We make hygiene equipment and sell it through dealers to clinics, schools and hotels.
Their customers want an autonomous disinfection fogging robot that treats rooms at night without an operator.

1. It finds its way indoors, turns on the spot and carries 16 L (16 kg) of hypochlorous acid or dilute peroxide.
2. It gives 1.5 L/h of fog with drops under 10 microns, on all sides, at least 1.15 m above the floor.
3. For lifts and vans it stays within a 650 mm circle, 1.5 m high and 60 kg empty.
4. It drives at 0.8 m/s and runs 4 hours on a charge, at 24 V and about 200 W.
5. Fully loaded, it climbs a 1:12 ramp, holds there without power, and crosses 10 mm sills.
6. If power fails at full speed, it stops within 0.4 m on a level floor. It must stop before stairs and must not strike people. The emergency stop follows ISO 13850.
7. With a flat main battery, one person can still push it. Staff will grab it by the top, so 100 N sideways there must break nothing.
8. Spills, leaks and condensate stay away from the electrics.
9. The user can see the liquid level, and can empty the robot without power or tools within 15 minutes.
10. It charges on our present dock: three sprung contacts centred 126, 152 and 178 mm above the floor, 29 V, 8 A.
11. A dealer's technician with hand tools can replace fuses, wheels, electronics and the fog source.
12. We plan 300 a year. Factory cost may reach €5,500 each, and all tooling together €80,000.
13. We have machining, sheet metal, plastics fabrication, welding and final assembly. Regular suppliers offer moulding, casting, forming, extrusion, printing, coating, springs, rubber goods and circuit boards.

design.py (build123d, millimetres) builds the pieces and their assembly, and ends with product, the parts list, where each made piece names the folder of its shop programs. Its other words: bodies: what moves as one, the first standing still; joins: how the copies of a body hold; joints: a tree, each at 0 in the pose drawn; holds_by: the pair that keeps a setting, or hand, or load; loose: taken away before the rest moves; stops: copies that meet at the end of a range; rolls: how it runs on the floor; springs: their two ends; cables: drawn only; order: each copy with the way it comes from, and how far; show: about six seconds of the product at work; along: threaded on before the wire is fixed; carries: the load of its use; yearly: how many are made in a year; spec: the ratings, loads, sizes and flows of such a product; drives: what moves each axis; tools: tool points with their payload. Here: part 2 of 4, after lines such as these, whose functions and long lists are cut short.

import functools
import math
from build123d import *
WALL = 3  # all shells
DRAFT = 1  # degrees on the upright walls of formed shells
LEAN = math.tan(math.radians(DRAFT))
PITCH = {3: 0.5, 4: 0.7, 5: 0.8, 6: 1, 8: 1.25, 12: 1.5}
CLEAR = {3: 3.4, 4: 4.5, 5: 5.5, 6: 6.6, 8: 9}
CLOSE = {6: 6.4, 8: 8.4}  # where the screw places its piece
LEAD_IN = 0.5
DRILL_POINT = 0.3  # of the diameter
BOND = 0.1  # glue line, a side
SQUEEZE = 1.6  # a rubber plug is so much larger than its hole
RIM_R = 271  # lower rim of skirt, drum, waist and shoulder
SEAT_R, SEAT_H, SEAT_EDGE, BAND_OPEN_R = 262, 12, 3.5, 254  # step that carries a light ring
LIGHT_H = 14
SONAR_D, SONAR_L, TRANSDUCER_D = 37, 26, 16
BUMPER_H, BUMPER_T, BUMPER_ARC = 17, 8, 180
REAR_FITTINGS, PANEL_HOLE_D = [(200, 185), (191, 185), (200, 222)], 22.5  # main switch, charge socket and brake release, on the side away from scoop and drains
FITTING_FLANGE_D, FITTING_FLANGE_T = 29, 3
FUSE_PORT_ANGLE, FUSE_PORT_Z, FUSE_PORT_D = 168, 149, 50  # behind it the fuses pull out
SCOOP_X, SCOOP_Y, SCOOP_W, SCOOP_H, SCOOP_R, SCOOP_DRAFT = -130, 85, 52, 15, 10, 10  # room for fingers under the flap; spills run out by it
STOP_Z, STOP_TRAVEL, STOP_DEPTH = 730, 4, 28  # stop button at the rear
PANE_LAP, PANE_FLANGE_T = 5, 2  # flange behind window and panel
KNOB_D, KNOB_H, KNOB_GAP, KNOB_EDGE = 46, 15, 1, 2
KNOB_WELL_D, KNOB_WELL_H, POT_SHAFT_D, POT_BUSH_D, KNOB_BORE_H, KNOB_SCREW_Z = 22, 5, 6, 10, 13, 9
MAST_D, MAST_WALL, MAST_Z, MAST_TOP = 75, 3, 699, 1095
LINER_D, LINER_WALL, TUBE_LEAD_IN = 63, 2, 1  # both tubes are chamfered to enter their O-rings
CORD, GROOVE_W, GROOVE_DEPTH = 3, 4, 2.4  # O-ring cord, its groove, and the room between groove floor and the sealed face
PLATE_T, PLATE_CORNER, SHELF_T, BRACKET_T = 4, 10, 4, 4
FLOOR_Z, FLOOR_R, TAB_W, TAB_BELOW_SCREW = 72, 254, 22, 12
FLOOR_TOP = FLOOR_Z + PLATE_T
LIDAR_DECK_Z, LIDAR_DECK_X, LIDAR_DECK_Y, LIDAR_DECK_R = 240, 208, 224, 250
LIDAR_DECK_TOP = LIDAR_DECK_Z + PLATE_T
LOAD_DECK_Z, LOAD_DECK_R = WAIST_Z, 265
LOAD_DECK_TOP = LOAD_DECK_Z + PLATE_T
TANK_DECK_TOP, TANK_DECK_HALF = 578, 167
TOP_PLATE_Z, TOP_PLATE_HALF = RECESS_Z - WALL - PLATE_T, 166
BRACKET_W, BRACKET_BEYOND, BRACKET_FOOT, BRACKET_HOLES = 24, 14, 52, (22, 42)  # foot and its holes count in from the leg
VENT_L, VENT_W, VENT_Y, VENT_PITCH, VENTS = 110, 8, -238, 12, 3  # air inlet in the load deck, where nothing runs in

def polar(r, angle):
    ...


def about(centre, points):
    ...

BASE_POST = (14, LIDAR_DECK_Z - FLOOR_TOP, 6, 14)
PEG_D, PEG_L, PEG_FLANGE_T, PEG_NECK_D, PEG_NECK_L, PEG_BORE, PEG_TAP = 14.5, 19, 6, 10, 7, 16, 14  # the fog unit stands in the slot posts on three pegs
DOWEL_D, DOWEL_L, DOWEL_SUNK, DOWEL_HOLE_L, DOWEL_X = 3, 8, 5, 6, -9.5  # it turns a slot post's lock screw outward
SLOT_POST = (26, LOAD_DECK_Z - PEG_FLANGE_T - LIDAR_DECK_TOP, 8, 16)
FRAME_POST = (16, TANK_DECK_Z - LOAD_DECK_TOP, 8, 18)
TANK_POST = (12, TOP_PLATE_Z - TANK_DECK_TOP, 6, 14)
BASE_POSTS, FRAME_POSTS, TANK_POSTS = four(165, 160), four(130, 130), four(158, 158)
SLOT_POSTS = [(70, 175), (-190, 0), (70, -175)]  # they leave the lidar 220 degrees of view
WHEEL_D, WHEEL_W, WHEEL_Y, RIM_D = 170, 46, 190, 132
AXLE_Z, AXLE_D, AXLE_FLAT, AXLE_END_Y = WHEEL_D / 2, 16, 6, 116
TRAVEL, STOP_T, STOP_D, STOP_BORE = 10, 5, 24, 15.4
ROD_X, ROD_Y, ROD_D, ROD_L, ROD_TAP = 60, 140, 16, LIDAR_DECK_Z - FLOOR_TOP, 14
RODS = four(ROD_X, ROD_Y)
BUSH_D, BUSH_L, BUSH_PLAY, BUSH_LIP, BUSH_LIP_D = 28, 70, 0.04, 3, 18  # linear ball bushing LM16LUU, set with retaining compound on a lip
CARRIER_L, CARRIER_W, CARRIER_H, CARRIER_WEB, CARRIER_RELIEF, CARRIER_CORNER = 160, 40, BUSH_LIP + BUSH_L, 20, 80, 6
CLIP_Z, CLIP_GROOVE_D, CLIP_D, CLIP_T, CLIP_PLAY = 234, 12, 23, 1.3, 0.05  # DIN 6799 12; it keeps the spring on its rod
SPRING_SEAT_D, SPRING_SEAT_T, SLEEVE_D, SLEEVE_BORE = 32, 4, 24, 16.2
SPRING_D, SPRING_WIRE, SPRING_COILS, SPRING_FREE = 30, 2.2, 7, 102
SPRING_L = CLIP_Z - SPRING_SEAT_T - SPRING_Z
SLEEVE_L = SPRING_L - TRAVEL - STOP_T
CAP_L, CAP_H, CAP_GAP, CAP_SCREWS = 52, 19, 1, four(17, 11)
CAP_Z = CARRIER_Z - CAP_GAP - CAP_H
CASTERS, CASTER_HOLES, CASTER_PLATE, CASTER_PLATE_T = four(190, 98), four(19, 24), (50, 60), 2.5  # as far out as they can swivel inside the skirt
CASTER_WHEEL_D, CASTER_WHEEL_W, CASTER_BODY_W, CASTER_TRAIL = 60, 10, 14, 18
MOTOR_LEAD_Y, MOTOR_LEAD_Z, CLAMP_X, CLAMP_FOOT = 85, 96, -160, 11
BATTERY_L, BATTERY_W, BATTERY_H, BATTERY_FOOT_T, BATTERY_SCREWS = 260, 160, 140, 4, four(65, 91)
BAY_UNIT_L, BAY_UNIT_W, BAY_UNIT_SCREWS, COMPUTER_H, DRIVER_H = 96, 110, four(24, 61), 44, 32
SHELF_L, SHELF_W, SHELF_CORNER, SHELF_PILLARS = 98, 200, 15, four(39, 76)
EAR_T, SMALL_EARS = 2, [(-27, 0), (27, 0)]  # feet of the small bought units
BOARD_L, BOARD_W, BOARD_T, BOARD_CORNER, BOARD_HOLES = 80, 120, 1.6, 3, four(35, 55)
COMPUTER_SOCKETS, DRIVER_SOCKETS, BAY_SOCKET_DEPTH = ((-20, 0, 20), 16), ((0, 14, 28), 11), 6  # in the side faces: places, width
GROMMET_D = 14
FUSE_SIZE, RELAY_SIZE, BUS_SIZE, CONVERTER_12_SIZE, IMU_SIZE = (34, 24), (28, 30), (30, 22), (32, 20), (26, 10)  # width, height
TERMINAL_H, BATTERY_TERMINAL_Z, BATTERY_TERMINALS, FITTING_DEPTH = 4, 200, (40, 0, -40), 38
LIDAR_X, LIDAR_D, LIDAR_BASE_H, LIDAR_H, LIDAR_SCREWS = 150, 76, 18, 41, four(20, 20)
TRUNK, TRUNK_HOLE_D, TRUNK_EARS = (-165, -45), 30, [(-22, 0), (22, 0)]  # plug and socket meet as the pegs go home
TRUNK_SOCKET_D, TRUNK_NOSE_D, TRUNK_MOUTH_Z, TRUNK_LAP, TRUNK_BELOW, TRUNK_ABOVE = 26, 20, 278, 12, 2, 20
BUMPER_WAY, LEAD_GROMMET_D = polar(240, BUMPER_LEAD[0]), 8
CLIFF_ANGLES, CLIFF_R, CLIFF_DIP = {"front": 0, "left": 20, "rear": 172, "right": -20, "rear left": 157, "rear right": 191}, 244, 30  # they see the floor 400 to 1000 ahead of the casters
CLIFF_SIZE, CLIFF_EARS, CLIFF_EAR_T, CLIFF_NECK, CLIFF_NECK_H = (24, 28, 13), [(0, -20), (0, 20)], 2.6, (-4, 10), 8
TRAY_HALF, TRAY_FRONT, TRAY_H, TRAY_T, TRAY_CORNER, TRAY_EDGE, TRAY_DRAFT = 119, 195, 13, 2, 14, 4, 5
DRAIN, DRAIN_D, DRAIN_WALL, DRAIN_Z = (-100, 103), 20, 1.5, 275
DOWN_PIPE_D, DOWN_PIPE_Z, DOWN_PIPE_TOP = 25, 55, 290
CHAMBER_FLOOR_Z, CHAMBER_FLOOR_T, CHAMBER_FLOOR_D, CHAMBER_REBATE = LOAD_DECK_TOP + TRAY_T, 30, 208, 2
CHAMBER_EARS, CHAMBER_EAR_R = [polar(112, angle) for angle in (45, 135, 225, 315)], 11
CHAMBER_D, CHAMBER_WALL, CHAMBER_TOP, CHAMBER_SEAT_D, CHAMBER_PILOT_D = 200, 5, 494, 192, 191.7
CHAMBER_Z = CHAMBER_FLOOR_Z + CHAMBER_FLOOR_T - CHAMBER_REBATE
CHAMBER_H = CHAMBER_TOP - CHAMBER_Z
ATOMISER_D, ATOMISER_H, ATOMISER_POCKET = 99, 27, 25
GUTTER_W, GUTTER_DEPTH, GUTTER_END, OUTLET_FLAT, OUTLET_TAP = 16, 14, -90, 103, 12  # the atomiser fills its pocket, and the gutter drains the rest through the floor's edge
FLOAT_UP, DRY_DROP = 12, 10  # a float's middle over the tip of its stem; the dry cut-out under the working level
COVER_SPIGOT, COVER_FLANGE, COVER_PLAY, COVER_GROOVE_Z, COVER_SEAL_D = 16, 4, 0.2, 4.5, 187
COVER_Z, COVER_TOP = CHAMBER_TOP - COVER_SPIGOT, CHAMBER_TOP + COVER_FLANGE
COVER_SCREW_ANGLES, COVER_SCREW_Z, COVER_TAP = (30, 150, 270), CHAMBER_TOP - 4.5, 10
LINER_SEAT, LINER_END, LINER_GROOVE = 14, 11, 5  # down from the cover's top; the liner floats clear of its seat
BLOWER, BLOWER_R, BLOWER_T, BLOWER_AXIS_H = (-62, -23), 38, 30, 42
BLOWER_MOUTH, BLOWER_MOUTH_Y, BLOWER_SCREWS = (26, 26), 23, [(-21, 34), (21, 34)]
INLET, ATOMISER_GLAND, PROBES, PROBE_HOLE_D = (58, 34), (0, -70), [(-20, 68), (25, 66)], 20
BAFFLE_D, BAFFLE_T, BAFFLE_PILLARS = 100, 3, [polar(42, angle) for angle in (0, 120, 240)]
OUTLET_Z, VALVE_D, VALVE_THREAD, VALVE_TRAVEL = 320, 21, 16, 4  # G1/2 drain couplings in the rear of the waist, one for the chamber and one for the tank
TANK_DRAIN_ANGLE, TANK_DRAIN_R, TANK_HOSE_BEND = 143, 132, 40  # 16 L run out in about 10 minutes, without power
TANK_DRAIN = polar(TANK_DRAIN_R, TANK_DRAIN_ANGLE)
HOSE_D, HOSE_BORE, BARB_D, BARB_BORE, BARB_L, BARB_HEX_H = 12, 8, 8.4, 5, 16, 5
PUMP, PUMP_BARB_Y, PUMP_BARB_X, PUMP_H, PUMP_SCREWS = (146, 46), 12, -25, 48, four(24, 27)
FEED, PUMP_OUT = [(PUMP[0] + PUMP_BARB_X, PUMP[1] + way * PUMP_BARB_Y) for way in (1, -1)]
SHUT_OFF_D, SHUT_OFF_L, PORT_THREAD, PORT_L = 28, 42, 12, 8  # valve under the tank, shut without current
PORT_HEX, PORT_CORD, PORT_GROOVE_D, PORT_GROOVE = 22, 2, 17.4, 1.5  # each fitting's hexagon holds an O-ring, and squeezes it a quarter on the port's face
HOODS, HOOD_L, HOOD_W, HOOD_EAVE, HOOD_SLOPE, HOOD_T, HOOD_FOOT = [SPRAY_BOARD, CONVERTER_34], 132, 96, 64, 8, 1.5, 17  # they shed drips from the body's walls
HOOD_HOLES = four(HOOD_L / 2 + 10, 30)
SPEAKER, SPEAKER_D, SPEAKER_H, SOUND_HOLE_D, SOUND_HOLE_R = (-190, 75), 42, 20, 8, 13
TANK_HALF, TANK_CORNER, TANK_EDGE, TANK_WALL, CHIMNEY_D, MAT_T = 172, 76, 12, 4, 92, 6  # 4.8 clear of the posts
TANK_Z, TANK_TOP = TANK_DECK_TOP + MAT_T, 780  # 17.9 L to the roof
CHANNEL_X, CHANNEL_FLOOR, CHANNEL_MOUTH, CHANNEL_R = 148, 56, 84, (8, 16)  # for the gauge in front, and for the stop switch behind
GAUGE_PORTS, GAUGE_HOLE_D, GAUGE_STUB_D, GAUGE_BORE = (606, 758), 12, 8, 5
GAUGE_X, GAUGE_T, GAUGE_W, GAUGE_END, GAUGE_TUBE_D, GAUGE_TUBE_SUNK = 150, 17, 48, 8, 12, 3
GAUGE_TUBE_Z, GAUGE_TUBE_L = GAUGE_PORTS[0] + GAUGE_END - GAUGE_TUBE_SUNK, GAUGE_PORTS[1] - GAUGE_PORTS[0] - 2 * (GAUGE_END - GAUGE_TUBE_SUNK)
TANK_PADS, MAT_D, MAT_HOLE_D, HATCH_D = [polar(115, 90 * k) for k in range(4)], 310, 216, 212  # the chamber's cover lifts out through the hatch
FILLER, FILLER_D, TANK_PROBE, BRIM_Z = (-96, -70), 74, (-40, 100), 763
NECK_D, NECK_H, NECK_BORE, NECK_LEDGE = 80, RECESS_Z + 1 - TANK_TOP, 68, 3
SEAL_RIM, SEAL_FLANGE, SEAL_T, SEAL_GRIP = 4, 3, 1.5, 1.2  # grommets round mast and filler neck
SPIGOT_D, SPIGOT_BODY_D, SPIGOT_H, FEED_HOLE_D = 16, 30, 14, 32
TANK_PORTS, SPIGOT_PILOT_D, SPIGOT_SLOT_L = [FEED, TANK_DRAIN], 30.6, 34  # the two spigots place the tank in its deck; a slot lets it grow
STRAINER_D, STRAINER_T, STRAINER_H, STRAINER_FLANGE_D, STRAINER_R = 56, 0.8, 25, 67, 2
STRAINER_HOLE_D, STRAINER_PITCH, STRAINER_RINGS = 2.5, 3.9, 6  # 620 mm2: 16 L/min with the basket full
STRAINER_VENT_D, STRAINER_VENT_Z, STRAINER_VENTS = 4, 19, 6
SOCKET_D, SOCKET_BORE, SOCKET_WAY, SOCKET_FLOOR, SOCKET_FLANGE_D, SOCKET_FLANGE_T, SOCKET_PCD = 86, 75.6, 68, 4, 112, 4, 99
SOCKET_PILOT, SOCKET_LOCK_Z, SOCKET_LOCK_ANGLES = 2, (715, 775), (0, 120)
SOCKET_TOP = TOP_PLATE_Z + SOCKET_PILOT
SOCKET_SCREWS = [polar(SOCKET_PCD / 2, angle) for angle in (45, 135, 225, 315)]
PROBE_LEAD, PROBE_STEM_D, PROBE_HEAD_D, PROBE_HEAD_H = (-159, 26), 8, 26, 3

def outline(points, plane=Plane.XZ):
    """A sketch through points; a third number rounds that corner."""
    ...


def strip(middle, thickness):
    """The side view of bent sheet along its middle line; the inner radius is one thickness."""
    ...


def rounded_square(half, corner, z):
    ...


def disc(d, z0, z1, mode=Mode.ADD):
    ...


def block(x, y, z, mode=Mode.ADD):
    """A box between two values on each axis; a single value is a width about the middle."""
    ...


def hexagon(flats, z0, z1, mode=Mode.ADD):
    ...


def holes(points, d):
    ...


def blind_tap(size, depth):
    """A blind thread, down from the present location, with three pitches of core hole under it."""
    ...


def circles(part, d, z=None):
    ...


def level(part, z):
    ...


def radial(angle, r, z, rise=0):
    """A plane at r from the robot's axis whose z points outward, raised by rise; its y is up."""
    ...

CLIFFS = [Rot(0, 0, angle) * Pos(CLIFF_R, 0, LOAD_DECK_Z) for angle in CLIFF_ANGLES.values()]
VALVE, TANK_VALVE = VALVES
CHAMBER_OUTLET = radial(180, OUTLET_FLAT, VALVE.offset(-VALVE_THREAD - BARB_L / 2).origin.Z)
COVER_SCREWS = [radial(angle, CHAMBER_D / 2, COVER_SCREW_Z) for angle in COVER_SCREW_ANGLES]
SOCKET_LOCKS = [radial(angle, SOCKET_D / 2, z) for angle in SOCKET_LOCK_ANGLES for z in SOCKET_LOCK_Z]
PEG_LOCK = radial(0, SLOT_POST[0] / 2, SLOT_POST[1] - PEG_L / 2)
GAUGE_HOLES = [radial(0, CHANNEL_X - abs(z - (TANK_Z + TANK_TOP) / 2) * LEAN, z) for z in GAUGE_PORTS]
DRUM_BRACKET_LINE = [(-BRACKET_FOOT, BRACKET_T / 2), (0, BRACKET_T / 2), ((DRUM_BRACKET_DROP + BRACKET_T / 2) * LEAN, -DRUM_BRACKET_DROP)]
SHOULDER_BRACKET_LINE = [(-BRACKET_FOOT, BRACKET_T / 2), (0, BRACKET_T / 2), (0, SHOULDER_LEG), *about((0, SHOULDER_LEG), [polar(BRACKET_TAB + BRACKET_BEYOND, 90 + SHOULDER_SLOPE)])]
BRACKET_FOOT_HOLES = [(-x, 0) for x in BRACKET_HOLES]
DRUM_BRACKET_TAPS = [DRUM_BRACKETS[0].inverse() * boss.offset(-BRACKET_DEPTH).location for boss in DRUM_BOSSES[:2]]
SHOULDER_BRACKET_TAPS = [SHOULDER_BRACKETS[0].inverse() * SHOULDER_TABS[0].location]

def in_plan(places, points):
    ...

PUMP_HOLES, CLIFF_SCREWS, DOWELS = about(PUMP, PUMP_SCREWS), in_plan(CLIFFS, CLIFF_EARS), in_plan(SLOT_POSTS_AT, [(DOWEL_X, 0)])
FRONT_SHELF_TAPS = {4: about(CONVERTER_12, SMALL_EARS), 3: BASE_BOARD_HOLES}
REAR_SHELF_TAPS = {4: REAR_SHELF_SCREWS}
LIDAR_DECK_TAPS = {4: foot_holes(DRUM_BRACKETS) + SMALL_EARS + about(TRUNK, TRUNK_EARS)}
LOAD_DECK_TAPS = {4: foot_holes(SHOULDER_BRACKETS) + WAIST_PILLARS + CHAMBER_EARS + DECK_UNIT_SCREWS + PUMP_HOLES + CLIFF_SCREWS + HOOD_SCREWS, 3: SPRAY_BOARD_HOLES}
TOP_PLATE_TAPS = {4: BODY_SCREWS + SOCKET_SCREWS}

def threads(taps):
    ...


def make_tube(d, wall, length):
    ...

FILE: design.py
def make_lidar_deck():
    with BuildPart() as deck:
        with BuildSketch():
            Circle(LIDAR_DECK_R)
            Rectangle(2 * LIDAR_DECK_X, 2 * LIDAR_DECK_Y, mode=Mode.INTERSECT)
        extrude(amount=PLATE_T)
        holes(BASE_POSTS + RODS, CLEAR[6])
        holes(SLOT_POSTS, CLOSE[8])
        holes(DOWELS, DOWEL_D + 0.3)
        holes(about((LIDAR_X, 0), LIDAR_SCREWS), CLEAR[3])
        holes([(LIDAR_X, 0)], GROMMET_D)
        holes([DRAIN], DOWN_PIPE_D + 1)
        holes([TRUNK], TRUNK_SOCKET_D + 0.5)
        threads(LIDAR_DECK_TAPS)
    return deck.part


def make_load_deck():
    with BuildPart() as deck:
        disc(2 * LOAD_DECK_R, 0, PLATE_T)
        holes(SLOT_POSTS, CLOSE[6])
        holes(FRAME_POSTS, CLEAR[8])
        holes([TRUNK], PANEL_HOLE_D)
        holes([DRAIN], DRAIN_D + 2)
        holes(in_plan(CLIFFS, [CLIFF_NECK]), LEAD_GROMMET_D)
        holes(about(SPEAKER, [(0, 0), *(polar(SOUND_HOLE_R, 60 * k) for k in range(6))]), SOUND_HOLE_D)
        with BuildSketch():
            with Locations((0, VENT_Y)), GridLocations(0, VENT_PITCH, 1, VENTS):
                SlotOverall(VENT_L, VENT_W)
        extrude(amount=PLATE_T, mode=Mode.SUBTRACT)
        threads(LOAD_DECK_TAPS)
    return deck.part


def make_tank_deck():
    with BuildPart() as deck:
        extrude(rounded_square(TANK_DECK_HALF, PLATE_CORNER, 0), PLATE_T)
        Hole(HATCH_D / 2)
        holes(FRAME_POSTS, CLEAR[8])
        holes(TANK_POSTS, CLEAR[6])
        holes([FEED], SPIGOT_PILOT_D)
        with BuildSketch():
            with Locations(TANK_DRAIN):
                SlotOverall(SPIGOT_SLOT_L, SPIGOT_PILOT_D, rotation=math.degrees(math.atan2(TANK_DRAIN[1] - FEED[1], TANK_DRAIN[0] - FEED[0])))
        extrude(amount=PLATE_T, mode=Mode.SUBTRACT)
        holes([PROBE_LEAD], LEAD_GROMMET_D)
    return deck.part


def make_top_plate():
    """Its rear edge is notched for the scoop, and to let the stop switch pass."""
    with BuildPart() as plate:
        extrude(rounded_square(TOP_PLATE_HALF, PLATE_CORNER, 0), PLATE_T)
        with BuildSketch():
            for x, y, width in ((-CHANNEL_X, 0, CHANNEL_MOUTH / 2), (SCOOP_X + PLATE_CORNER, SCOOP_Y, SCOOP_W + 2 * PLATE_CORNER)):
                with Locations((x, y)):
                    RectangleRounded(TOP_PLATE_HALF, width, PLATE_CORNER, align=(Align.MAX, Align.CENTER))
        extrude(amount=PLATE_T, mode=Mode.SUBTRACT)
        Hole(SOCKET_D / 2 + 0.25)
        holes(TANK_POSTS, CLEAR[6])
        holes([FILLER], NECK_D + 2 * (SEAL_RIM + SEAL_FLANGE))
        threads(TOP_PLATE_TAPS)
    return plate.part


def make_shelf(taps):
    with BuildPart() as shelf:
        with BuildSketch() as plan:
            Rectangle(SHELF_L, SHELF_W)
            chamfer(plan.vertices().group_by(Axis.X)[-1], SHELF_CORNER)
            fillet(plan.vertices(), SHELF_T)
        extrude(amount=SHELF_T)
        holes(SHELF_PILLARS, CLEAR[4])
        threads(taps)
    return shelf.part


def make_front_shelf():
    return make_shelf(FRONT_SHELF_TAPS)


def make_rear_shelf():
    return make_shelf(REAR_SHELF_TAPS)


def make_bracket(line, taps):
    with BuildPart() as bracket:
        extrude(strip(line, BRACKET_T), BRACKET_W / 2, both=True)
        with Locations(*BRACKET_FOOT_HOLES):
            Hole(CLEAR[4] / 2, 2 * BRACKET_T)
        with Locations(*taps):
            Hole(2, BRACKET_T)
    return bracket.part


def make_drum_bracket():
    return make_bracket(DRUM_BRACKET_LINE, DRUM_BRACKET_TAPS)


def make_shoulder_bracket():
    return make_bracket(SHOULDER_BRACKET_LINE, SHOULDER_BRACKET_TAPS)


HOOD_SIDE = [(HOOD_L / 2, HOOD_EAVE), (HOOD_L / 2, HOOD_T / 2), (HOOD_L / 2 + HOOD_FOOT, HOOD_T / 2)]
HOOD_LINE = [*((-x, z) for x, z in reversed(HOOD_SIDE)), (0, HOOD_EAVE + HOOD_L / 2 * math.tan(math.radians(HOOD_SLOPE))), *HOOD_SIDE]


def make_drip_hood():
    """A pitched roof on two legs: drips run off beyond the ends of what it covers, and air and leads pass by its open sides."""
    with BuildPart() as hood:
        extrude(strip(HOOD_LINE, HOOD_T), HOOD_W / 2, both=True)
        holes(HOOD_HOLES, CLEAR[4])
    return hood.part


def make_post(flats, length, thread, depth):
    """Hexagon bar, which a spanner holds against the screws."""
    with BuildPart() as post:
        hexagon(flats, 0, length)
        with Locations(Pos(0, 0, length), Rot(180, 0, 0)):
            blind_tap(thread, depth)
    return post.part


def make_base_post():
    return make_post(*BASE_POST)


def make_slot_post():
    """A socket for a peg; its lock screw faces outward, and is reached through the lidar's slot."""
    d, length, thread, depth = SLOT_POST
    with BuildPart() as post:
        disc(d, 0, length)
        disc(PEG_BORE, length - PEG_L - 1, length, Mode.SUBTRACT)
        chamfer(circles(post, d) + circles(post, PEG_BORE, length), LEAD_IN)
        Hole((thread - PITCH[thread]) / 2)
        disc(thread, 0, depth, Mode.SUBTRACT)
        with Locations((DOWEL_X, 0, DOWEL_HOLE_L)):
            disc(DOWEL_D, -DOWEL_HOLE_L, 0, Mode.SUBTRACT)
            Cone(DOWEL_D / 2, 0, DRILL_POINT * DOWEL_D, align=(Align.CENTER, Align.CENTER, Align.MIN), mode=Mode.SUBTRACT)
        with Locations(PEG_LOCK):
            Hole(3, d / 2)
    return post.part


def make_deck_peg():
    """The lock screw's tip stands in its neck."""
    with BuildPart() as peg:
        disc(SLOT_POST[0], 0, PEG_FLANGE_T)
        disc(PEG_NECK_D, -PEG_L, 0)
        disc(PEG_D, (PEG_NECK_L - PEG_L) / 2, 0)
        disc(PEG_D, -PEG_L, -(PEG_NECK_L + PEG_L) / 2)
        chamfer(circles(peg, PEG_D, -PEG_L), 4 * LEAD_IN)
        with Locations((0, 0, PEG_FLANGE_T)):
            blind_tap(6, PEG_TAP)
    return peg.part


def make_frame_post():
    return make_post(*FRAME_POST)


def make_tank_post():
    return make_post(*TANK_POST)


# ---------------------------------------------------------------- suspension


def make_guide_rod():
    """Shafting 16 g6 for ball bushings, sold hard chromed and ground to size over the chrome; only its ends are turned."""
    with BuildPart() as rod:
        disc(ROD_D, 0, ROD_L)
        chamfer(circles(rod, ROD_D), 2 * LEAD_IN)
        groove = CLIP_Z - FLOOR_TOP
        with Locations((0, 0, groove)):
            add(make_tube(ROD_D, (ROD_D - CLIP_GROOVE_D) / 2, CLIP_T + CLIP_PLAY), mode=Mode.SUBTRACT)
        with Locations(Pos(0, 0, ROD_L), Rot(180, 0, 0)):
            blind_tap(6, ROD_TAP)
    return rod.part


def make_wheel_carrier():
    with BuildPart() as carrier:
        with BuildSketch():
            RectangleRounded(CARRIER_L, CARRIER_W, CARRIER_CORNER)
        extrude(amount=CARRIER_H)
        block(CARRIER_RELIEF, CARRIER_W, (CARRIER_WEB, CARRIER_H), Mode.SUBTRACT)
        with Locations((-ROD_X, 0, CARRIER_H), (ROD_X, 0, CARRIER_H)):
            CounterBoreHole(BUSH_LIP_D / 2, BUSH_D / 2, BUSH_L)
        chamfer(circles(carrier, BUSH_D, CARRIER_H), LEAD_IN)
        holes(CAP_SCREWS, 6)
    return carrier.part


def make_axle_cap():
    """It draws the axle's flat against the carrier."""
    with BuildPart() as cap:
        block(CAP_L, CARRIER_W, (0, CAP_H))
        with BuildSketch(Plane.XZ):
            with Locations((0, AXLE_Z - CAP_Z + AXLE_D / 2)):
                SlotCenterToCenter(AXLE_D, AXLE_D, rotation=90)
        extrude(amount=CARRIER_W, both=True, mode=Mode.SUBTRACT)
        holes(CAP_SCREWS, CLEAR[6])
    return cap.part


def make_spring_seat():
    """Its flange holds the spring down; its sleeve guides the coils and backs the upper stop."""
    with BuildPart() as seat:
        disc(SPRING_SEAT_D, 0, SPRING_SEAT_T)
        disc(SLEEVE_D, -SLEEVE_L, 0)
        Hole(SLEEVE_BORE / 2)
        chamfer(circles(seat, SLEEVE_D, -SLEEVE_L), 2 * LEAD_IN)
    return seat.part


def make_spring():
    return make_tube(SPRING_D, SPRING_WIRE, SPRING_L)


def make_rubber_stop():
    return make_tube(STOP_D, (STOP_D - STOP_BORE) / 2, STOP_T)


# ---------------------------------------------------------------- tank and fog chamber


def tank_plan():
    floor_r, mouth_r = CHANNEL_R
    front = [(TANK_HALF, -TANK_HALF, TANK_CORNER), (TANK_HALF, -CHANNEL_MOUTH / 2, mouth_r), (CHANNEL_X, -CHANNEL_FLOOR / 2, floor_r)]
    front += [(x, -y, r) for x, y, r in reversed(front)]
    return outline(front + [(-x, -y, r) for x, y, r in front], Plane.XY)


def tank_form(inset=0):
    """It parts at half height; the liner rises through its chimney."""
    height = TANK_TOP - TANK_Z
    rows = [(z, inset + abs(z - height / 2) * LEAN) for z in (inset, height / 2, height - inset)]
    with BuildPart() as form:
        with BuildSketch(Plane.XY.offset(height / 2)):
            add(tank_plan())
            if inset:
                offset(amount=-inset)
        extrude(amount=height / 2 - inset, both=True, taper=DRAFT)
        revolve(outline([(0, inset), *((CHIMNEY_D / 2 + step, z) for z, step in rows), (0, height - inset)]), Axis.Z, mode=Mode.SUBTRACT)
        fillet(level(form, inset) + level(form, height - inset), TANK_EDGE - inset)
    return form.part


def make_tank():
    with BuildPart() as tank:
        add(tank_form())
        add(tank_form(TANK_WALL), mode=Mode.SUBTRACT)
        for place, z, d in ((FILLER, TANK_TOP - TANK_Z, FILLER_D), (TANK_PROBE, TANK_TOP - TANK_Z, PROBE_HOLE_D), *((port, 0, SPIGOT_D) for port in TANK_PORTS)):
            with Locations((*place, z)):
                Hole(d / 2, 1.5 * TANK_WALL)
        with Locations((0, 0, -TANK_Z)), Locations(*GAUGE_HOLES):
            Hole(GAUGE_HOLE_D / 2, 1.5 * TANK_WALL)
    return tank.part


def make_tank_spigot():
    """A boss for the shut-off valve or the drain, welded into the tank's floor; the fitting's O-ring seals on its turned face."""
    with BuildPart() as spigot:
        disc(SPIGOT_D, 0, TANK_WALL)
        disc(SPIGOT_BODY_D, -SPIGOT_H, 0)
        chamfer(circles(spigot, SPIGOT_BODY_D, -SPIGOT_H), 4 * LEAD_IN)
        Hole((PORT_THREAD - PITCH[PORT_THREAD]) / 2)
        disc(PORT_THREAD, -SPIGOT_H, -TANK_WALL / 2, Mode.SUBTRACT)
    return spigot.part


def make_filler_neck():
    """It rises through the floor of the recess; the strainer lies on its ledge, under the plug."""
    with BuildPart() as neck:
        disc(FILLER_D, -TANK_WALL, 0)
        disc(NECK_D, 0, NECK_H)
        with Locations((0, 0, NECK_H)):
            CounterBoreHole(STRAINER_D / 2 + STRAINER_R, NECK_BORE / 2, NECK_H - NECK_LEDGE)
        chamfer(circles(neck, NECK_BORE, NECK_H) + circles(neck, NECK_D, NECK_H), 2 * LEAD_IN)
    return neck.part


def make_tank_mat():
    with BuildPart() as mat:
        add(make_tube(MAT_D, (MAT_D - MAT_HOLE_D) / 2, MAT_T))
        holes(TANK_PORTS, FEED_HOLE_D)
    return mat.part


STRAINER_HOLES = [(0, 0)] + [polar(ring * STRAINER_PITCH, 60 * k / ring) for ring in range(1, STRAINER_RINGS + 1) for k in range(6 * ring)]
STRAINER_AIR_HOLES = [radial(360 * k / STRAINER_VENTS, STRAINER_D / 2, STRAINER_VENT_Z) for k in range(STRAINER_VENTS)]


def make_strainer():
    """The tank's air leaves by the holes under its flange."""
    r, t, top = STRAINER_D / 2, STRAINER_T, STRAINER_H
    with BuildPart() as strainer:
        revolve(outline([(0, -t), (r, -t, STRAINER_R + t), (r, top - t, STRAINER_R), (STRAINER_FLANGE_D / 2, top - t), (STRAINER_FLANGE_D / 2, top), (r - t, top, STRAINER_R + t), (r - t, 0, STRAINER_R), (0, 0)]), Axis.Z)
        holes(STRAINER_HOLES, STRAINER_HOLE_D)
        with Locations(*STRAINER_AIR_HOLES):
            Hole(STRAINER_VENT_D / 2, 3 * t)
    return strainer.part


def make_mast_socket():
    depth = SOCKET_TOP - MAST_Z
    with BuildPart() as socket:
        disc(SOCKET_FLANGE_D, -SOCKET_PILOT - SOCKET_FLANGE_T, -SOCKET_PILOT)
        disc(SOCKET_D, -depth - SOCKET_FLOOR, 0)
        CounterBoreHole(SOCKET_WAY / 2, SOCKET_BORE / 2, depth)
        chamfer(circles(socket, SOCKET_BORE, 0) + circles(socket, SOCKET_D, -depth - SOCKET_FLOOR), 2 * LEAD_IN)
        with Locations(*[Pos(*p, -SOCKET_PILOT - SOCKET_FLANGE_T) * Rot(180, 0, 0) for p in SOCKET_SCREWS]):
            CounterSinkHole(CLEAR[4] / 2, 4.5, 2 * SOCKET_FLANGE_T, 90)
        with Locations((0, 0, -SOCKET_TOP)), Locations(*SOCKET_LOCKS):
            Hole(2.5, SOCKET_D - SOCKET_BORE)
    return socket.part


def tray_form(inset=0, above=0):
    """It reaches under the chamber, the pump, the valve, the gauge and all hose joints at the front."""
    splay = math.tan(math.radians(TRAY_DRAFT))
    with BuildPart() as form:
        for z in (inset, TRAY_H + above):
            step = inset + (TRAY_H - z) * splay
            with BuildSketch(Plane.XY.offset(z)):
                with Locations(((TRAY_FRONT - TRAY_HALF) / 2, 0)):
                    RectangleRounded(TRAY_FRONT + TRAY_HALF - 2 * step, 2 * (TRAY_HALF - step), TRAY_CORNER - step)
        loft()
        fillet(level(form, inset), TRAY_EDGE - inset)
    return form.part


def make_drip_tray():
    # The screws of chamber and pump pass through its floor in a bead of silicone, which is left out
    with BuildPart() as tray:
        add(tray_form())
        add(tray_form(TRAY_T, 1), mode=Mode.SUBTRACT)
        holes(CHAMBER_EARS + PUMP_HOLES, CLEAR[4])
        holes([DRAIN], DRAIN_D + 2 * BOND)
    return tray.part


def make_drain_pipe():
    return make_tube(DRAIN_D, DRAIN_WALL, CHAMBER_FLOOR_Z - DRAIN_Z)


def make_down_pipe():
    """It stays in the base; the tray's pipe hangs loosely into it."""
    return make_tube(DOWN_PIPE_D, DRAIN_WALL, DOWN_PIPE_TOP - DOWN_PIPE_Z)


def chamber_floor_outline():
    with BuildSketch() as plan:
        Circle(CHAMBER_FLOOR_D / 2)
        with Locations(*CHAMBER_EARS):
            Circle(CHAMBER_EAR_R)
        fillet([v for v in plan.vertices() if abs(v.Y) > 1 and abs(math.hypot(v.X, v.Y) - CHAMBER_FLOOR_D / 2) < 0.01], 8)
        with Locations((-OUTLET_FLAT, 0)):
            Rectangle(GUTTER_W, CHAMBER_D / 2, align=(Align.MAX, Align.CENTER), mode=Mode.SUBTRACT)
    return plan.sketch


def make_chamber_floor():
    with BuildPart() as floor:
        extrude(chamber_floor_outline(), CHAMBER_FLOOR_T - CHAMBER_REBATE)
        disc(CHAMBER_PILOT_D, 0, CHAMBER_FLOOR_T)
        disc(ATOMISER_D + 0.6, CHAMBER_FLOOR_T - ATOMISER_POCKET, CHAMBER_FLOOR_T, Mode.SUBTRACT)
        with BuildSketch(Plane.XY.offset(CHAMBER_FLOOR_T)):
            SlotCenterPoint((GUTTER_END / 2, 0), (GUTTER_END + GUTTER_W / 2, 0), GUTTER_W)
        extrude(amount=-GUTTER_DEPTH, mode=Mode.SUBTRACT)
        with Locations((0, 0, -CHAMBER_FLOOR_Z)), Locations(CHAMBER_OUTLET):
            blind_tap(PORT_THREAD, OUTLET_TAP)
        holes(CHAMBER_EARS, CLEAR[4])
    return floor.part

def make_chamber_wall():
    with BuildPart() as wall:
        add(make_tube(CHAMBER_D, CHAMBER_WALL, CHAMBER_H))
        disc(CHAMBER_SEAT_D, CHAMBER_H - COVER_SPIGOT - 1, CHAMBER_H, Mode.SUBTRACT)
        disc(CHAMBER_SEAT_D, 0, CHAMBER_REBATE + 0.2, Mode.SUBTRACT)
        chamfer(circles(wall, CHAMBER_SEAT_D, CHAMBER_H) + circles(wall, CHAMBER_SEAT_D, 0), 2 * LEAD_IN)
        with Locations((0, 0, -CHAMBER_Z)), Locations(*COVER_SCREWS):
            Hole(2, 2 * CHAMBER_WALL)
    return wall.part


COVER_H, COVER_SPIGOT_D, COVER_BORE, COVER_PILOT_D = COVER_TOP - COVER_Z, CHAMBER_SEAT_D - 2 * COVER_PLAY, LINER_D - 3 * LINER_WALL, 2.7


def blower_port():
    with BuildSketch() as port:
        with Locations((BLOWER[0], BLOWER[1] + BLOWER_MOUTH_Y)):
            RectangleRounded(*BLOWER_MOUTH, 6)
    return port.sketch


def make_chamber_cover():
    with BuildPart() as cover:
        disc(CHAMBER_D, COVER_SPIGOT, COVER_H)
        disc(COVER_SPIGOT_D, 0, COVER_SPIGOT)
        with Locations((0, 0, COVER_H)):
            CounterBoreHole(COVER_BORE / 2, LINER_D / 2 + COVER_PLAY, LINER_SEAT)
        chamfer(circles(cover, COVER_SPIGOT_D, 0) + circles(cover, LINER_D + 2 * COVER_PLAY, COVER_H), 2 * LEAD_IN)
        disc(LINER_D + 2 * GROOVE_DEPTH, COVER_H - LINER_GROOVE - GROOVE_W / 2, COVER_H - LINER_GROOVE + GROOVE_W / 2, Mode.SUBTRACT)
        groove = CHAMBER_SEAT_D / 2 - GROOVE_DEPTH
        revolve(outline([(r, COVER_GROOVE_Z + way * GROOVE_W / 2) for r, way in ((groove, -1), (CHAMBER_D / 2, -1), (CHAMBER_D / 2, 1), (groove, 1))]), Axis.Z, mode=Mode.SUBTRACT)
        extrude(blower_port(), COVER_H, mode=Mode.SUBTRACT)
        holes([INLET, ATOMISER_GLAND], 12)
        holes(PROBES, PROBE_HOLE_D)
        with Locations(*[(*p, COVER_H) for p in about(BLOWER, BLOWER_SCREWS)]):
            blind_tap(4, COVER_TAP)
        with Locations(*[Pos(*p) * Rot(180, 0, 0) for p in BAFFLE_PILLARS]):
            blind_tap(4, COVER_TAP)
        with Locations((0, 0, -COVER_Z)), Locations(*COVER_SCREWS):
            Hole(COVER_PILOT_D / 2, CHAMBER_WALL + COVER_TAP)
    return cover.part


def make_splash_baffle():
    with BuildPart() as baffle:
        disc(BAFFLE_D, 0, BAFFLE_T)
        holes(BAFFLE_PILLARS, CLEAR[4])
    return baffle.part


def make_board():
    with BuildPart() as board:
        with BuildSketch():
            RectangleRounded(BOARD_L, BOARD_W, BOARD_CORNER)
        extrude(amount=BOARD_T)
        holes(BOARD_HOLES, 3.2)
    return board.part


def make_base_board():
    return make_board()


def make_spray_board():
    return make_board()


# ---------------------------------------------------------------- bought: running gear
# The hub motor's z points outward along its axle, and its x is up.
HUB_BEARINGS, STATOR_R, ROTOR_R = (-20, 6), 55, 59.5
BRAKE_D, BRAKE_BORE, BRAKE_FACE, BRAKE_GAP = 76, 48, 17.5, 0.2


def make_hub_stator():
    """Hollow axle with its flat, spider and 27-slot stack."""
    end = AXLE_END_Y - WHEEL_Y
    with BuildPart() as stator:
        disc(2 * STATOR_R, -13, 13)
        with PolarLocations(STATOR_R - 6, 27):
            Box(14, 3, 26, mode=Mode.SUBTRACT)
        for way in (1, -1):
            disc(BRAKE_D + 2, 3 * way, 13 * way, Mode.SUBTRACT)
        disc(17, -24, 16)
        disc(21, HUB_BEARINGS[0] + 10, HUB_BEARINGS[1])
        disc(AXLE_D, end, -24)
        block((AXLE_FLAT, AXLE_D), AXLE_D, (end, -28), Mode.SUBTRACT)
        disc(8, end, -10, Mode.SUBTRACT)
    return stator.part


def make_hub_brake():
    """Coil, springs and armature, as released; without current the springs press the armature on the bell's lining."""
    with BuildPart() as brake:
        disc(BRAKE_D, 3, BRAKE_FACE)
        Hole(BRAKE_BORE / 2)
    return brake.part


def make_hub_rotor():
    """The bell, with its 30 magnets and the brake's lining."""
    with BuildPart() as rotor:
        revolve(outline([(0, 17), (17.5, 17), (17.5, 6), (22, 6), (22, BRAKE_FACE + BRAKE_GAP), (BRAKE_D / 2, BRAKE_FACE + BRAKE_GAP), (BRAKE_D / 2, 19),
                         (ROTOR_R, 19), (ROTOR_R, -20), (RIM_D / 2, -20), (RIM_D / 2, WHEEL_W / 2), (0, WHEEL_W / 2)]), Axis.Z)
        with PolarLocations(ROTOR_R - 1.5, 30):
            Box(4, 10, 26)
    return rotor.part


def make_hub_cover():
    with BuildPart() as cover:
        revolve(outline([(8.6, -24), (RIM_D / 2, -24), (RIM_D / 2, -20), (22, -20), (22, -10), (17.5, -10), (17.5, -20), (14, -20), (14, -21), (8.6, -21)]), Axis.Z)
    return cover.part


def make_hub_bearing_inner():
    return make_tube(22.8, 2.9, 10)


def make_hub_bearing_outer():
    return make_tube(35, 6.05, 10)


def make_tyre():
    with BuildPart() as tyre:
        revolve(outline([(RIM_D / 2, -WHEEL_W / 2), (WHEEL_D / 2, -WHEEL_W / 2, 10), (WHEEL_D / 2, WHEEL_W / 2, 10), (RIM_D / 2, WHEEL_W / 2)]), Axis.Z)
    return tyre.part


def make_ball_bushing():
    with BuildPart() as bushing:
        disc(BUSH_D - BUSH_PLAY, 0, BUSH_L)
        chamfer(circles(bushing, BUSH_D - BUSH_PLAY), LEAD_IN)
        Hole((ROD_D + BUSH_PLAY) / 2)
    return bushing.part


def make_caster_plate():
    with BuildPart() as plate:
        with BuildSketch():
            RectangleRounded(*CASTER_PLATE, 6)
        extrude(amount=-CASTER_PLATE_T)
        disc(36, -6, 0)
        disc(8, -16, 0)
        disc(11, -16, -12.05)
        holes(CASTER_HOLES, CLEAR[6])
    return plate.part


def make_caster_fork():
    """The body between the two wheels."""
    axle = CASTER_WHEEL_D / 2 - FLOOR_Z
    with BuildPart() as fork:
        disc(38, -10, -6.05)
        extrude(outline([(15, -10), (-16, -10), (-CASTER_TRAIL - 11, axle - 9, 6), (-CASTER_TRAIL + 9, axle - 9, 6)]), CASTER_BODY_W / 2, both=True)
        disc(8.1, -12, 0, Mode.SUBTRACT)
        disc(11.2, -16.2, -12, Mode.SUBTRACT)
        with Locations(Pos(-CASTER_TRAIL, 0, axle) * Rot(90, 0, 0)):
            Hole(4.05)
    return fork.part


def make_caster_wheel():
    """Both wheels and their axle as one"""
    inner = CASTER_BODY_W / 2 + 0.3
    with BuildPart() as wheel:
        for way in (1, -1):
            disc(CASTER_WHEEL_D, way * inner, way * (inner + CASTER_WHEEL_W))
        fillet(circles(wheel, CASTER_WHEEL_D), 3)
        disc(8, -inner, inner)
    return wheel.part


# ---------------------------------------------------------------- bought: sensors and lights


def make_light_ring():
    top = LIGHT_H - 0.4  # the shell above stands clear
    with BuildPart() as ring:
        revolve(outline([(SEAT_R, 0, SEAT_EDGE + 0.5), (RIM_R - 0.5, 0, 1), (RIM_R - 0.5, top, 1), (SEAT_R - top * LEAN, top)]), Axis.Z)
    return ring.part


def make_bumper():
    with BuildPart() as bumper:
        start = Plane.XZ.rotated((0, 0, -BUMPER_ARC / 2))
        revolve(outline([(RIM_R, 0), (RIM_R + BUMPER_T, 0, 4), (RIM_R + BUMPER_T, BUMPER_H, 4), (RIM_R - BUMPER_H * LEAN, BUMPER_H)], start), Axis.Z, BUMPER_ARC)
    return bumper.part


def make_sonar_horn():
    with BuildPart() as horn:
        revolve(outline([(0, -SONAR_L), (SONAR_D / 2, -SONAR_L), (SONAR_D / 2, 0), (SONAR_D / 2 - 2, 0), (TRANSDUCER_D / 2, -4), (TRANSDUCER_D / 2, -14), (0, -14)]), Axis.Z)
    return horn.part


def make_sonar_transducer():
    with BuildPart() as transducer:
        disc(TRANSDUCER_D, -14, -3)
    return transducer.part


def make_lidar_base():
    with BuildPart() as base:
        disc(LIDAR_D, 0, LIDAR_BASE_H)
        disc(20, 0, LIDAR_BASE_H + 10)
        disc(26, LIDAR_BASE_H + 7, LIDAR_BASE_H + 10)
        with Locations(*LIDAR_SCREWS):
            disc(3, 0, 6, Mode.SUBTRACT)
    return base.part


def make_lidar_head():
    scan = (LIDAR_BASE_H + LIDAR_H) / 2 + 1.5
    with BuildPart() as head:
        disc(LIDAR_D - 4, LIDAR_BASE_H + 0.1, LIDAR_H)
        fillet(circles(head, LIDAR_D - 4, LIDAR_H), 3)
        disc(20.1, LIDAR_BASE_H, LIDAR_BASE_H + 10, Mode.SUBTRACT)
        disc(26.2, LIDAR_BASE_H + 6.9, LIDAR_BASE_H + 10.1, Mode.SUBTRACT)
        with Locations(*[radial(angle, LIDAR_D / 2 - 2, scan) for angle in (-22, 22)]):  # laser and receiver
            Hole(5, 4)
    return head.part


def make_cliff_sensor():
    """It looks down through the lidar's slot, clear of waist and drum; its lead leaves by the neck."""
    length, width, height = CLIFF_SIZE
    face, slant = 14, 90 + CLIFF_DIP
    foot = (length / 2 + polar(face, slant)[0], -height)
    brow = (length / 2, polar(face, slant)[1] - height)
    with BuildPart() as sensor:
        extrude(outline([(-length / 2, 0), (length / 2, 0), brow, foot, (-length / 2, -height)]), width / 2, both=True)
        block(10, 2 * CLIFF_EARS[1][1] + 10, (-CLIFF_EAR_T, 0))
        holes(CLIFF_EARS, CLEAR[4])
        with Locations(CLIFF_NECK):
            disc(LEAD_GROMMET_D - 0.4, 0, CLIFF_NECK_H)
        with Locations(radial(0, (foot[0] + brow[0]) / 2, (foot[1] + brow[1]) / 2, -CLIFF_DIP)), GridLocations(10, 0, 2, 1):  # laser and receiver
            Hole(2.5, 1)
    return sensor.part


def make_float_switch(length, *upper_floats):
    with BuildPart() as switch:
        disc(PROBE_STEM_D, -length, PROBE_HEAD_H)
        for depth in (length - FLOAT_UP, *upper_floats):
            disc(18, -depth - 8, -depth + 8)
    return switch.part


def make_bung(hole, bore, squeeze=SQUEEZE, length=8):
    with BuildPart() as bung:
        disc(hole + PROBE_HEAD_D - PROBE_HOLE_D, 0, PROBE_HEAD_H)
        disc(hole + squeeze, -length, 0)
        chamfer(circles(bung, hole + squeeze, -length), 1)
        Hole(bore / 2)
    return bung.part


def make_gauge_body():
    """A dark back with a stub at each end, which joins the tube to the tank."""
    low, high = GAUGE_PORTS
    with BuildPart() as body:
        block((GAUGE_X, GAUGE_X + GAUGE_T), GAUGE_W, (low - GAUGE_END, high + GAUGE_END))
        block((GAUGE_X + 2, GAUGE_X + GAUGE_T), GAUGE_TUBE_D + 4, (low + GAUGE_END, high - GAUGE_END), Mode.SUBTRACT)
        with Locations(*[radial(0, GAUGE_X, z) for z in GAUGE_PORTS]):
            disc(GAUGE_STUB_D, -14, 0)
            disc(GAUGE_BORE, -14, GAUGE_T / 2 + 1, Mode.SUBTRACT)
        with Locations((GAUGE_X + GAUGE_T / 2, 0)):
            disc(GAUGE_BORE + 1, low - 3, high + 3, Mode.SUBTRACT)
            disc(GAUGE_TUBE_D, GAUGE_TUBE_Z, GAUGE_TUBE_Z + GAUGE_TUBE_L, Mode.SUBTRACT)
    return body.part


def make_gauge_tube():
    return make_tube(GAUGE_TUBE_D, 1.5, GAUGE_TUBE_L)


# ---------------------------------------------------------------- bought: electrics


def make_battery():
    with BuildPart() as battery:
        block(BATTERY_L, BATTERY_W, (0, BATTERY_H))
        fillet(battery.edges().filter_by(Axis.Z), 6)
        with Locations(*BATTERY_SCREWS):
            block(24, 22, (0, BATTERY_FOOT_T))
            Hole(CLEAR[4] / 2, BATTERY_FOOT_T)
        with Locations(*[Pos(-BATTERY_L / 2, y, BATTERY_TERMINAL_Z - FLOOR_TOP) * Rot(0, -90, 0) for y in BATTERY_TERMINALS]):
            disc(12, 0, TERMINAL_H)
    return battery.part


def make_bay_unit(height, sockets):
    """A finned case on a foot plate; its sockets face the open sides of the bay."""
    places, width = sockets
    with BuildPart() as unit:
        block(BAY_UNIT_L, BAY_UNIT_W, (0, height))
        with Locations((10, 0, height)), GridLocations(8, 0, 9, 1):
            Box(4, BAY_UNIT_W, 12, mode=Mode.SUBTRACT)
        block(BAY_UNIT_L - 30, BAY_UNIT_W + 24, (0, EAR_T))
        holes(BAY_UNIT_SCREWS, CLEAR[4])
        with Locations(*[(x, side * BAY_UNIT_W / 2, MOTOR_LEAD_Z - FLOOR_TOP) for x in places for side in (1, -1)]):
            Box(width, 2 * BAY_SOCKET_DEPTH, 9, mode=Mode.SUBTRACT)
    return unit.part


def make_small_unit(size, terminals, ears=SMALL_EARS):
    """A case between two feet, with its terminals on top."""
    (width, height), span = size, 2 * ears[1][0]
    with BuildPart() as unit:
        block(span + 10, width, (0, EAR_T))
        block(span - 12, width, (0, height))
        holes(ears, CLEAR[4])
        for terminal in terminals:
            with Locations(terminal):
                disc(6, height, height + TERMINAL_H)
    return unit.part


FUSE_TERMINALS = [(x, y) for y in (-12, -4, 4, 12) for x in (-14, 14)]  # in and out of the main, logic, charge and trunk fuses
RELAY_TERMINALS = [(-15, -7), (15, -7), (0, 8)]  # in, out, coil
BUS_TERMINALS = [(x, y) for y in (-8, 8) for x in (-16, -8, 0, 8, 16)]  # five plus, five minus
CONVERTER_12_TERMINALS, DIODE_TERMINALS, LARGE_TERMINALS = [(0, 8), (15, -8)], [(14, 0), (-14, 0)], [(28, 0), (-28, 0)]  # in, out


def make_fuse_block():
    """Its four blade fuses pull out of the end that faces the port in the drum."""
    with BuildPart() as fuses:
        add(make_small_unit(FUSE_SIZE, FUSE_TERMINALS))
        with Locations((SMALL_EARS[1][0] - 6, 0, FUSE_SIZE[1] / 2 + 1)):
            Box(8, FUSE_SIZE[0] - 2, 20, mode=Mode.SUBTRACT)
            with Locations((-2, 0)), GridLocations(0, 8, 1, 4):
                Box(4, 5, 19)
    return fuses.part


def make_fuse_port_plug():
    """Its soft rim lies on the drum's curve."""
    with BuildPart() as plug:
        disc(FUSE_PORT_D + 8, -3, 2)
        fillet(circles(plug, FUSE_PORT_D + 8, 2), 1.5)
        with Locations(Pos(0, 0, -RIM_R) * Rot(90, 0, 0)):
            Cylinder(RIM_R, 2 * FUSE_PORT_D, mode=Mode.SUBTRACT)
        disc(FUSE_PORT_D + SQUEEZE / 2, -2 * WALL, 0)
        disc(FUSE_PORT_D - 5, -2 * WALL, 0, Mode.SUBTRACT)
    return plug.part


def make_speaker():
    with BuildPart() as speaker:
        block(2 * SMALL_EARS[1][0] + 10, 12, (0, EAR_T))
        disc(SPEAKER_D, 0, SPEAKER_H)
        Cone(SPEAKER_D / 2 - 3, 6, 8, align=(Align.CENTER, Align.CENTER, Align.MIN), mode=Mode.SUBTRACT)
        holes(SMALL_EARS, CLEAR[4])
    return speaker.part


def trunk_flange():
    with BuildPart() as flange:
        with BuildSketch():
            SlotOverall(2 * TRUNK_EARS[1][0] + 12, TRUNK_HOLE_D)
        extrude(amount=EAR_T)
        holes(TRUNK_EARS, CLEAR[4])
    return flange.part


def make_trunk_plug():
    mouth = TRUNK_MOUTH_Z - LOAD_DECK_TOP
    with BuildPart() as plug:
        add(trunk_flange())
        disc(22, mouth + 1, TRUNK_ABOVE)
        disc(TRUNK_NOSE_D, mouth - TRUNK_LAP, 0)
        chamfer(circles(plug, TRUNK_NOSE_D, mouth - TRUNK_LAP), 1)
    return plug.part


def make_trunk_socket():
    """Its insert floats 1.5 each way; the inside is left out"""
    mouth = TRUNK_MOUTH_Z - LIDAR_DECK_TOP
    with BuildPart() as socket:
        add(trunk_flange())
        disc(TRUNK_SOCKET_D, -PLATE_T - TRUNK_BELOW, mouth)
        disc(TRUNK_NOSE_D + 0.2, mouth - TRUNK_LAP, mouth, Mode.SUBTRACT)
        chamfer(circles(socket, TRUNK_NOSE_D + 0.2, mouth), 2)
    return socket.part


def panel_barrel(depth=FITTING_DEPTH):
    """The M22 x 1 barrel that switches and sockets share."""
    disc(FITTING_FLANGE_D, 0, FITTING_FLANGE_T)
    disc(22, -14, 0)
    disc(20, -depth, 0)


def make_main_switch():
    with BuildPart() as switch:
        panel_barrel()
        disc(18, 3, 4.5)
    return switch.part


def make_release_switch():
    """It is worked with a key, which is left out"""
    with BuildPart() as switch:
        panel_barrel()
        block(2, 9, (-12, FITTING_FLANGE_T), Mode.SUBTRACT)
    return switch.part


def make_socket_cap():
    """It grips the socket's flange, and is peeled off by its tab; its strap is left out"""
    top = FITTING_FLANGE_T + 2
    with BuildPart() as cap:
        disc(FITTING_FLANGE_D + 4, 0, top)
        fillet(circles(cap, FITTING_FLANGE_D + 4, top), 1.5)
        with BuildSketch(Plane.XY.offset(FITTING_FLANGE_T)):
            with Locations((0, -FITTING_FLANGE_D / 2)):
                SlotOverall(22, 12, rotation=90)
        extrude(amount=top - FITTING_FLANGE_T)
        disc(FITTING_FLANGE_D - SQUEEZE / 2, 0, FITTING_FLANGE_T, Mode.SUBTRACT)
    return cap.part


def make_charge_socket():
    with BuildPart() as socket:
        panel_barrel()
        disc(16, 1, 3, Mode.SUBTRACT)
        with PolarLocations(4.5, 3):
            disc(2.5, -10, 1, Mode.SUBTRACT)
    return socket.part


def make_stop_switch():
    with BuildPart() as switch:
        panel_barrel(STOP_DEPTH)
        disc(29, 0, 8)
        disc(10.1, -6, 8, Mode.SUBTRACT)
        disc(14.2, -8 - STOP_TRAVEL, -6, Mode.SUBTRACT)
    return switch.part


def make_stop_button():
    with BuildPart() as button:
        disc(40, 9 + STOP_TRAVEL, 19 + STOP_TRAVEL)
        fillet(circles(button, 40, 19 + STOP_TRAVEL), 6)
        disc(10, -8, 9 + STOP_TRAVEL)
        disc(14, -8, -6)
    return button.part


PANE_T, POT_H, POT_D, POT_TURN, POT_FLAT = WALL + PANE_FLANGE_T, 8, 17, 300, 1.5


def pot_sector(r, angle, grow):
    start = Plane.XZ.rotated((0, 0, 90 - angle / 2))
    return revolve(outline([(0, -PANE_T - 7 - grow), (r + grow, -PANE_T - 7 - grow), (r + grow, -PANE_T - 4 + grow), (0, -PANE_T - 4 + grow)], start), Axis.Z, angle, mode=Mode.PRIVATE)


def make_pot_body():
    with BuildPart() as body:
        disc(POT_D, -PANE_T - POT_H, -PANE_T)
        disc(POT_BUSH_D, -PANE_T, 5)
        disc(POT_SHAFT_D + 0.06, -PANE_T - 7.1, 5, Mode.SUBTRACT)
        add(pot_sector(6, POT_TURN + 30, 0.1), mode=Mode.SUBTRACT)
    return body.part


def make_pot_shaft():
    with BuildPart() as shaft:
        disc(POT_SHAFT_D, -PANE_T - 7, KNOB_GAP + KNOB_BORE_H)
        add(pot_sector(6, 30, 0))
        block(POT_SHAFT_D, (-POT_SHAFT_D, -POT_FLAT), (6.5, KNOB_H), Mode.SUBTRACT)
    return shaft.part


def make_grommet(d, sheet):
    with BuildPart() as grommet:
        disc(d, 0, sheet)
        disc(d + 3, sheet, sheet + 1.5)
        with Locations((0, 0, -1)):
            Cone(d / 2 - 0.5, d / 2 + 0.6, 2)
        Hole(d / 2 - 2)
    return grommet.part


def make_pipe_seal(pipe):
    """A grommet in the floor of the recess, whose lip hugs a pipe."""
    hole, grip = pipe / 2 + SEAL_RIM, pipe / 2 - SEAL_GRIP
    with BuildPart() as seal:
        revolve(outline([(hole, 0), (hole + SEAL_FLANGE, 0), (hole + SEAL_FLANGE, SEAL_T), (hole - 2, SEAL_T), (hole - 2, -1), (grip, -WALL + 0.5), (grip, -WALL - 1), (grip + 2, -WALL - SEAL_T),
                         (hole - 0.5, -WALL - SEAL_T), (hole + 0.8, -WALL), (hole, -WALL)]), Axis.Z)
    return seal.part


def make_cable_clamp():
    """A snap-in clamp on a stem; the origin is its screw."""
    height = MOTOR_LEAD_Z - FLOOR_TOP
    with BuildPart() as clamp:
        block(8, (-4, CLAMP_FOOT), (0, EAR_T))
        block(8, (CLAMP_FOOT - 5, CLAMP_FOOT + 5), (0, height + 4))
        Hole(CLEAR[4] / 2)
        with Locations(Pos(0, CLAMP_FOOT, height) * Rot(0, 90, 0)):
            Hole(3)
        block(8, (CLAMP_FOOT - 2, CLAMP_FOOT + 2), (height, height + 4), Mode.SUBTRACT)
    return clamp.part


# ---------------------------------------------------------------- bought: liquid and air


def make_atomiser():
    with BuildPart() as atomiser:
        disc(ATOMISER_D, 0, ATOMISER_H)
        fillet(circles(atomiser, ATOMISER_D, ATOMISER_H), 2)
        with PolarLocations(28, 4, 45):  # piezo discs under their rings
            disc(28, ATOMISER_H - 0.5, ATOMISER_H, Mode.SUBTRACT)
            disc(20, ATOMISER_H - 2, ATOMISER_H, Mode.SUBTRACT)
        with Locations((0, -40)):
            disc(9, ATOMISER_H, ATOMISER_H + 8)
    return atomiser.part


BLOWER_AXIS = Pos(0, 0, BLOWER_AXIS_H) * Rot(0, 90, 0)


def make_blower_housing():
    half = BLOWER_T / 2
    with BuildPart() as housing:
        with Locations(BLOWER_AXIS):
            disc(2 * BLOWER_R, -half, half)
        block(BLOWER_T, (8, BLOWER_R), (0, BLOWER_AXIS_H))
        block(54, (6, BLOWER_R + 2), (0, 3))
        with Locations((0, BLOWER_MOUTH_Y)):
            block(*BLOWER_MOUTH, (0, BLOWER_AXIS_H), Mode.SUBTRACT)
        with Locations(BLOWER_AXIS):
            disc(2 * BLOWER_R - 4, 2 - half, half - 2, Mode.SUBTRACT)
            disc(52, -half - 4, -half)  # mesh filter over the inlet
            disc(46, -half - 3, 0, Mode.SUBTRACT)
            with GridLocations(7, 7, 5, 5):
                block(5.5, 5.5, (-half - 4, -half), Mode.SUBTRACT)
            disc(20, -2, half)
            disc(24, -2, 1)
        holes(BLOWER_SCREWS, CLEAR[4])
    return housing.part


def make_blower_wheel():
    with BuildPart() as wheel:
        disc(64, 10, 12)
        disc(28, -5, 12)
        with PolarLocations(28, 24):
            block(8, 1, (-11, 10))
        disc(20.1, -2, 12, Mode.SUBTRACT)
        disc(24.2, -2.1, 1.1, Mode.SUBTRACT)
    return wheel.part


def barb(z, way):
    disc(BARB_D, z, z + way * BARB_L)


def make_pump():
    """A peristaltic head on a gear motor; its tube shuts the line when it stands."""
    axis = Pos(0, 0, PUMP_H / 2 + 1) * Rot(0, 90, 0)
    with BuildPart() as pump:
        block((-37, 30), 64, (0, EAR_T))
        block((-37, -13), 40, (0, PUMP_H))
        fillet(level(pump, PUMP_H).filter_by(Axis.X), 4)
        with Locations(axis):
            disc(28, -13, 36)
        with Locations((PUMP_BARB_X, PUMP_BARB_Y), (PUMP_BARB_X, -PUMP_BARB_Y)):
            barb(PUMP_H, 1)
            disc(BARB_BORE, 12, PUMP_H + BARB_L, Mode.SUBTRACT)
        with Locations(Pos(PUMP_BARB_X, 0, 12) * Rot(90, 0, 0)):
            disc(BARB_BORE - 0.5, -PUMP_BARB_Y, PUMP_BARB_Y, Mode.SUBTRACT)
        holes(PUMP_SCREWS, CLEAR[4])
    return pump.part


def make_hose_tail():
    with BuildPart() as tail:
        hexagon(PORT_HEX, 0, BARB_HEX_H)
        disc(PORT_GROOVE_D, 0, PORT_GROOVE, Mode.SUBTRACT)
        disc(PORT_THREAD, -PORT_L, PORT_GROOVE)
        barb(BARB_HEX_H, 1)
        Hole(BARB_BORE / 2)
    return tail.part


def make_shut_off_valve():
    """A coaxial solenoid valve; its plunger is left out"""
    with BuildPart() as valve:
        hexagon(PORT_HEX, -6, 0)
        disc(PORT_GROOVE_D, -PORT_GROOVE, 0, Mode.SUBTRACT)
        disc(PORT_THREAD, -PORT_GROOVE, PORT_L)
        disc(SHUT_OFF_D, -SHUT_OFF_L, -6)
        barb(-SHUT_OFF_L, -1)
        Hole(BARB_BORE / 2)
    return valve.part


def make_valve_body():
    """A hose's nipple, pushed into its mouth, lifts the poppet off its seat."""
    with BuildPart() as body:
        hexagon(26, 0, 4)
        disc(VALVE_D, -VALVE_THREAD, 0)
        barb(-VALVE_THREAD, -1)
        Hole(BARB_BORE / 2)
        disc(8, -3, 4, Mode.SUBTRACT)
        disc(17.1, -10 - VALVE_TRAVEL, -3, Mode.SUBTRACT)
    return body.part


def make_valve_poppet():
    with BuildPart() as poppet:
        disc(9, -5, -3)
        with PolarLocations(0, 3):
            block((3.5, 9), 1, (-10, -3))
        disc(17, -10, -3, Mode.INTERSECT)
    return poppet.part


def make_filler_cap():
    """It sinks into the neck, down to the strainer; a bar between two finger wells pulls it."""
    height = NECK_H - NECK_LEDGE - STRAINER_T
    with BuildPart() as cap:
        disc(NECK_BORE - 1, -height, 0)
        disc(NECK_BORE + SQUEEZE, 3 - height, -3)
        disc(NECK_BORE - 8, 2 - height, 0, Mode.SUBTRACT)
        block(NECK_BORE - 4, 8, (-height, 0))
        holes([(0, 12)], 2)  # vent
    return cap.part


PUMP_TOP, SHUT_OFF_Z = CHAMBER_FLOOR_Z + PUMP_H, TANK_Z - SPIGOT_H
FEED_HOSE_L = SHUT_OFF_Z - SHUT_OFF_L - PUMP_TOP
INLET_HOSE_SPAN, INLET_HOSE_RISE = FEED[0] - INLET[0], COVER_TOP + BARB_HEX_H - PUMP_TOP
DRAIN_HOSE_L = -VALVE.offset(-VALVE_THREAD).origin.X - OUTLET_FLAT - BARB_HEX_H - 1
TANK_HOSE_TOP = SHUT_OFF_Z - BARB_HEX_H
TANK_HOSE_DROP, TANK_HOSE_RUN = TANK_HOSE_TOP - CHAMBER_OUTLET.origin.Z, OUTLET_FLAT + BARB_HEX_H + DRAIN_HOSE_L - TANK_DRAIN_R


def make_hose(length):
    return make_tube(HOSE_D, (HOSE_D - HOSE_BORE) / 2, length)
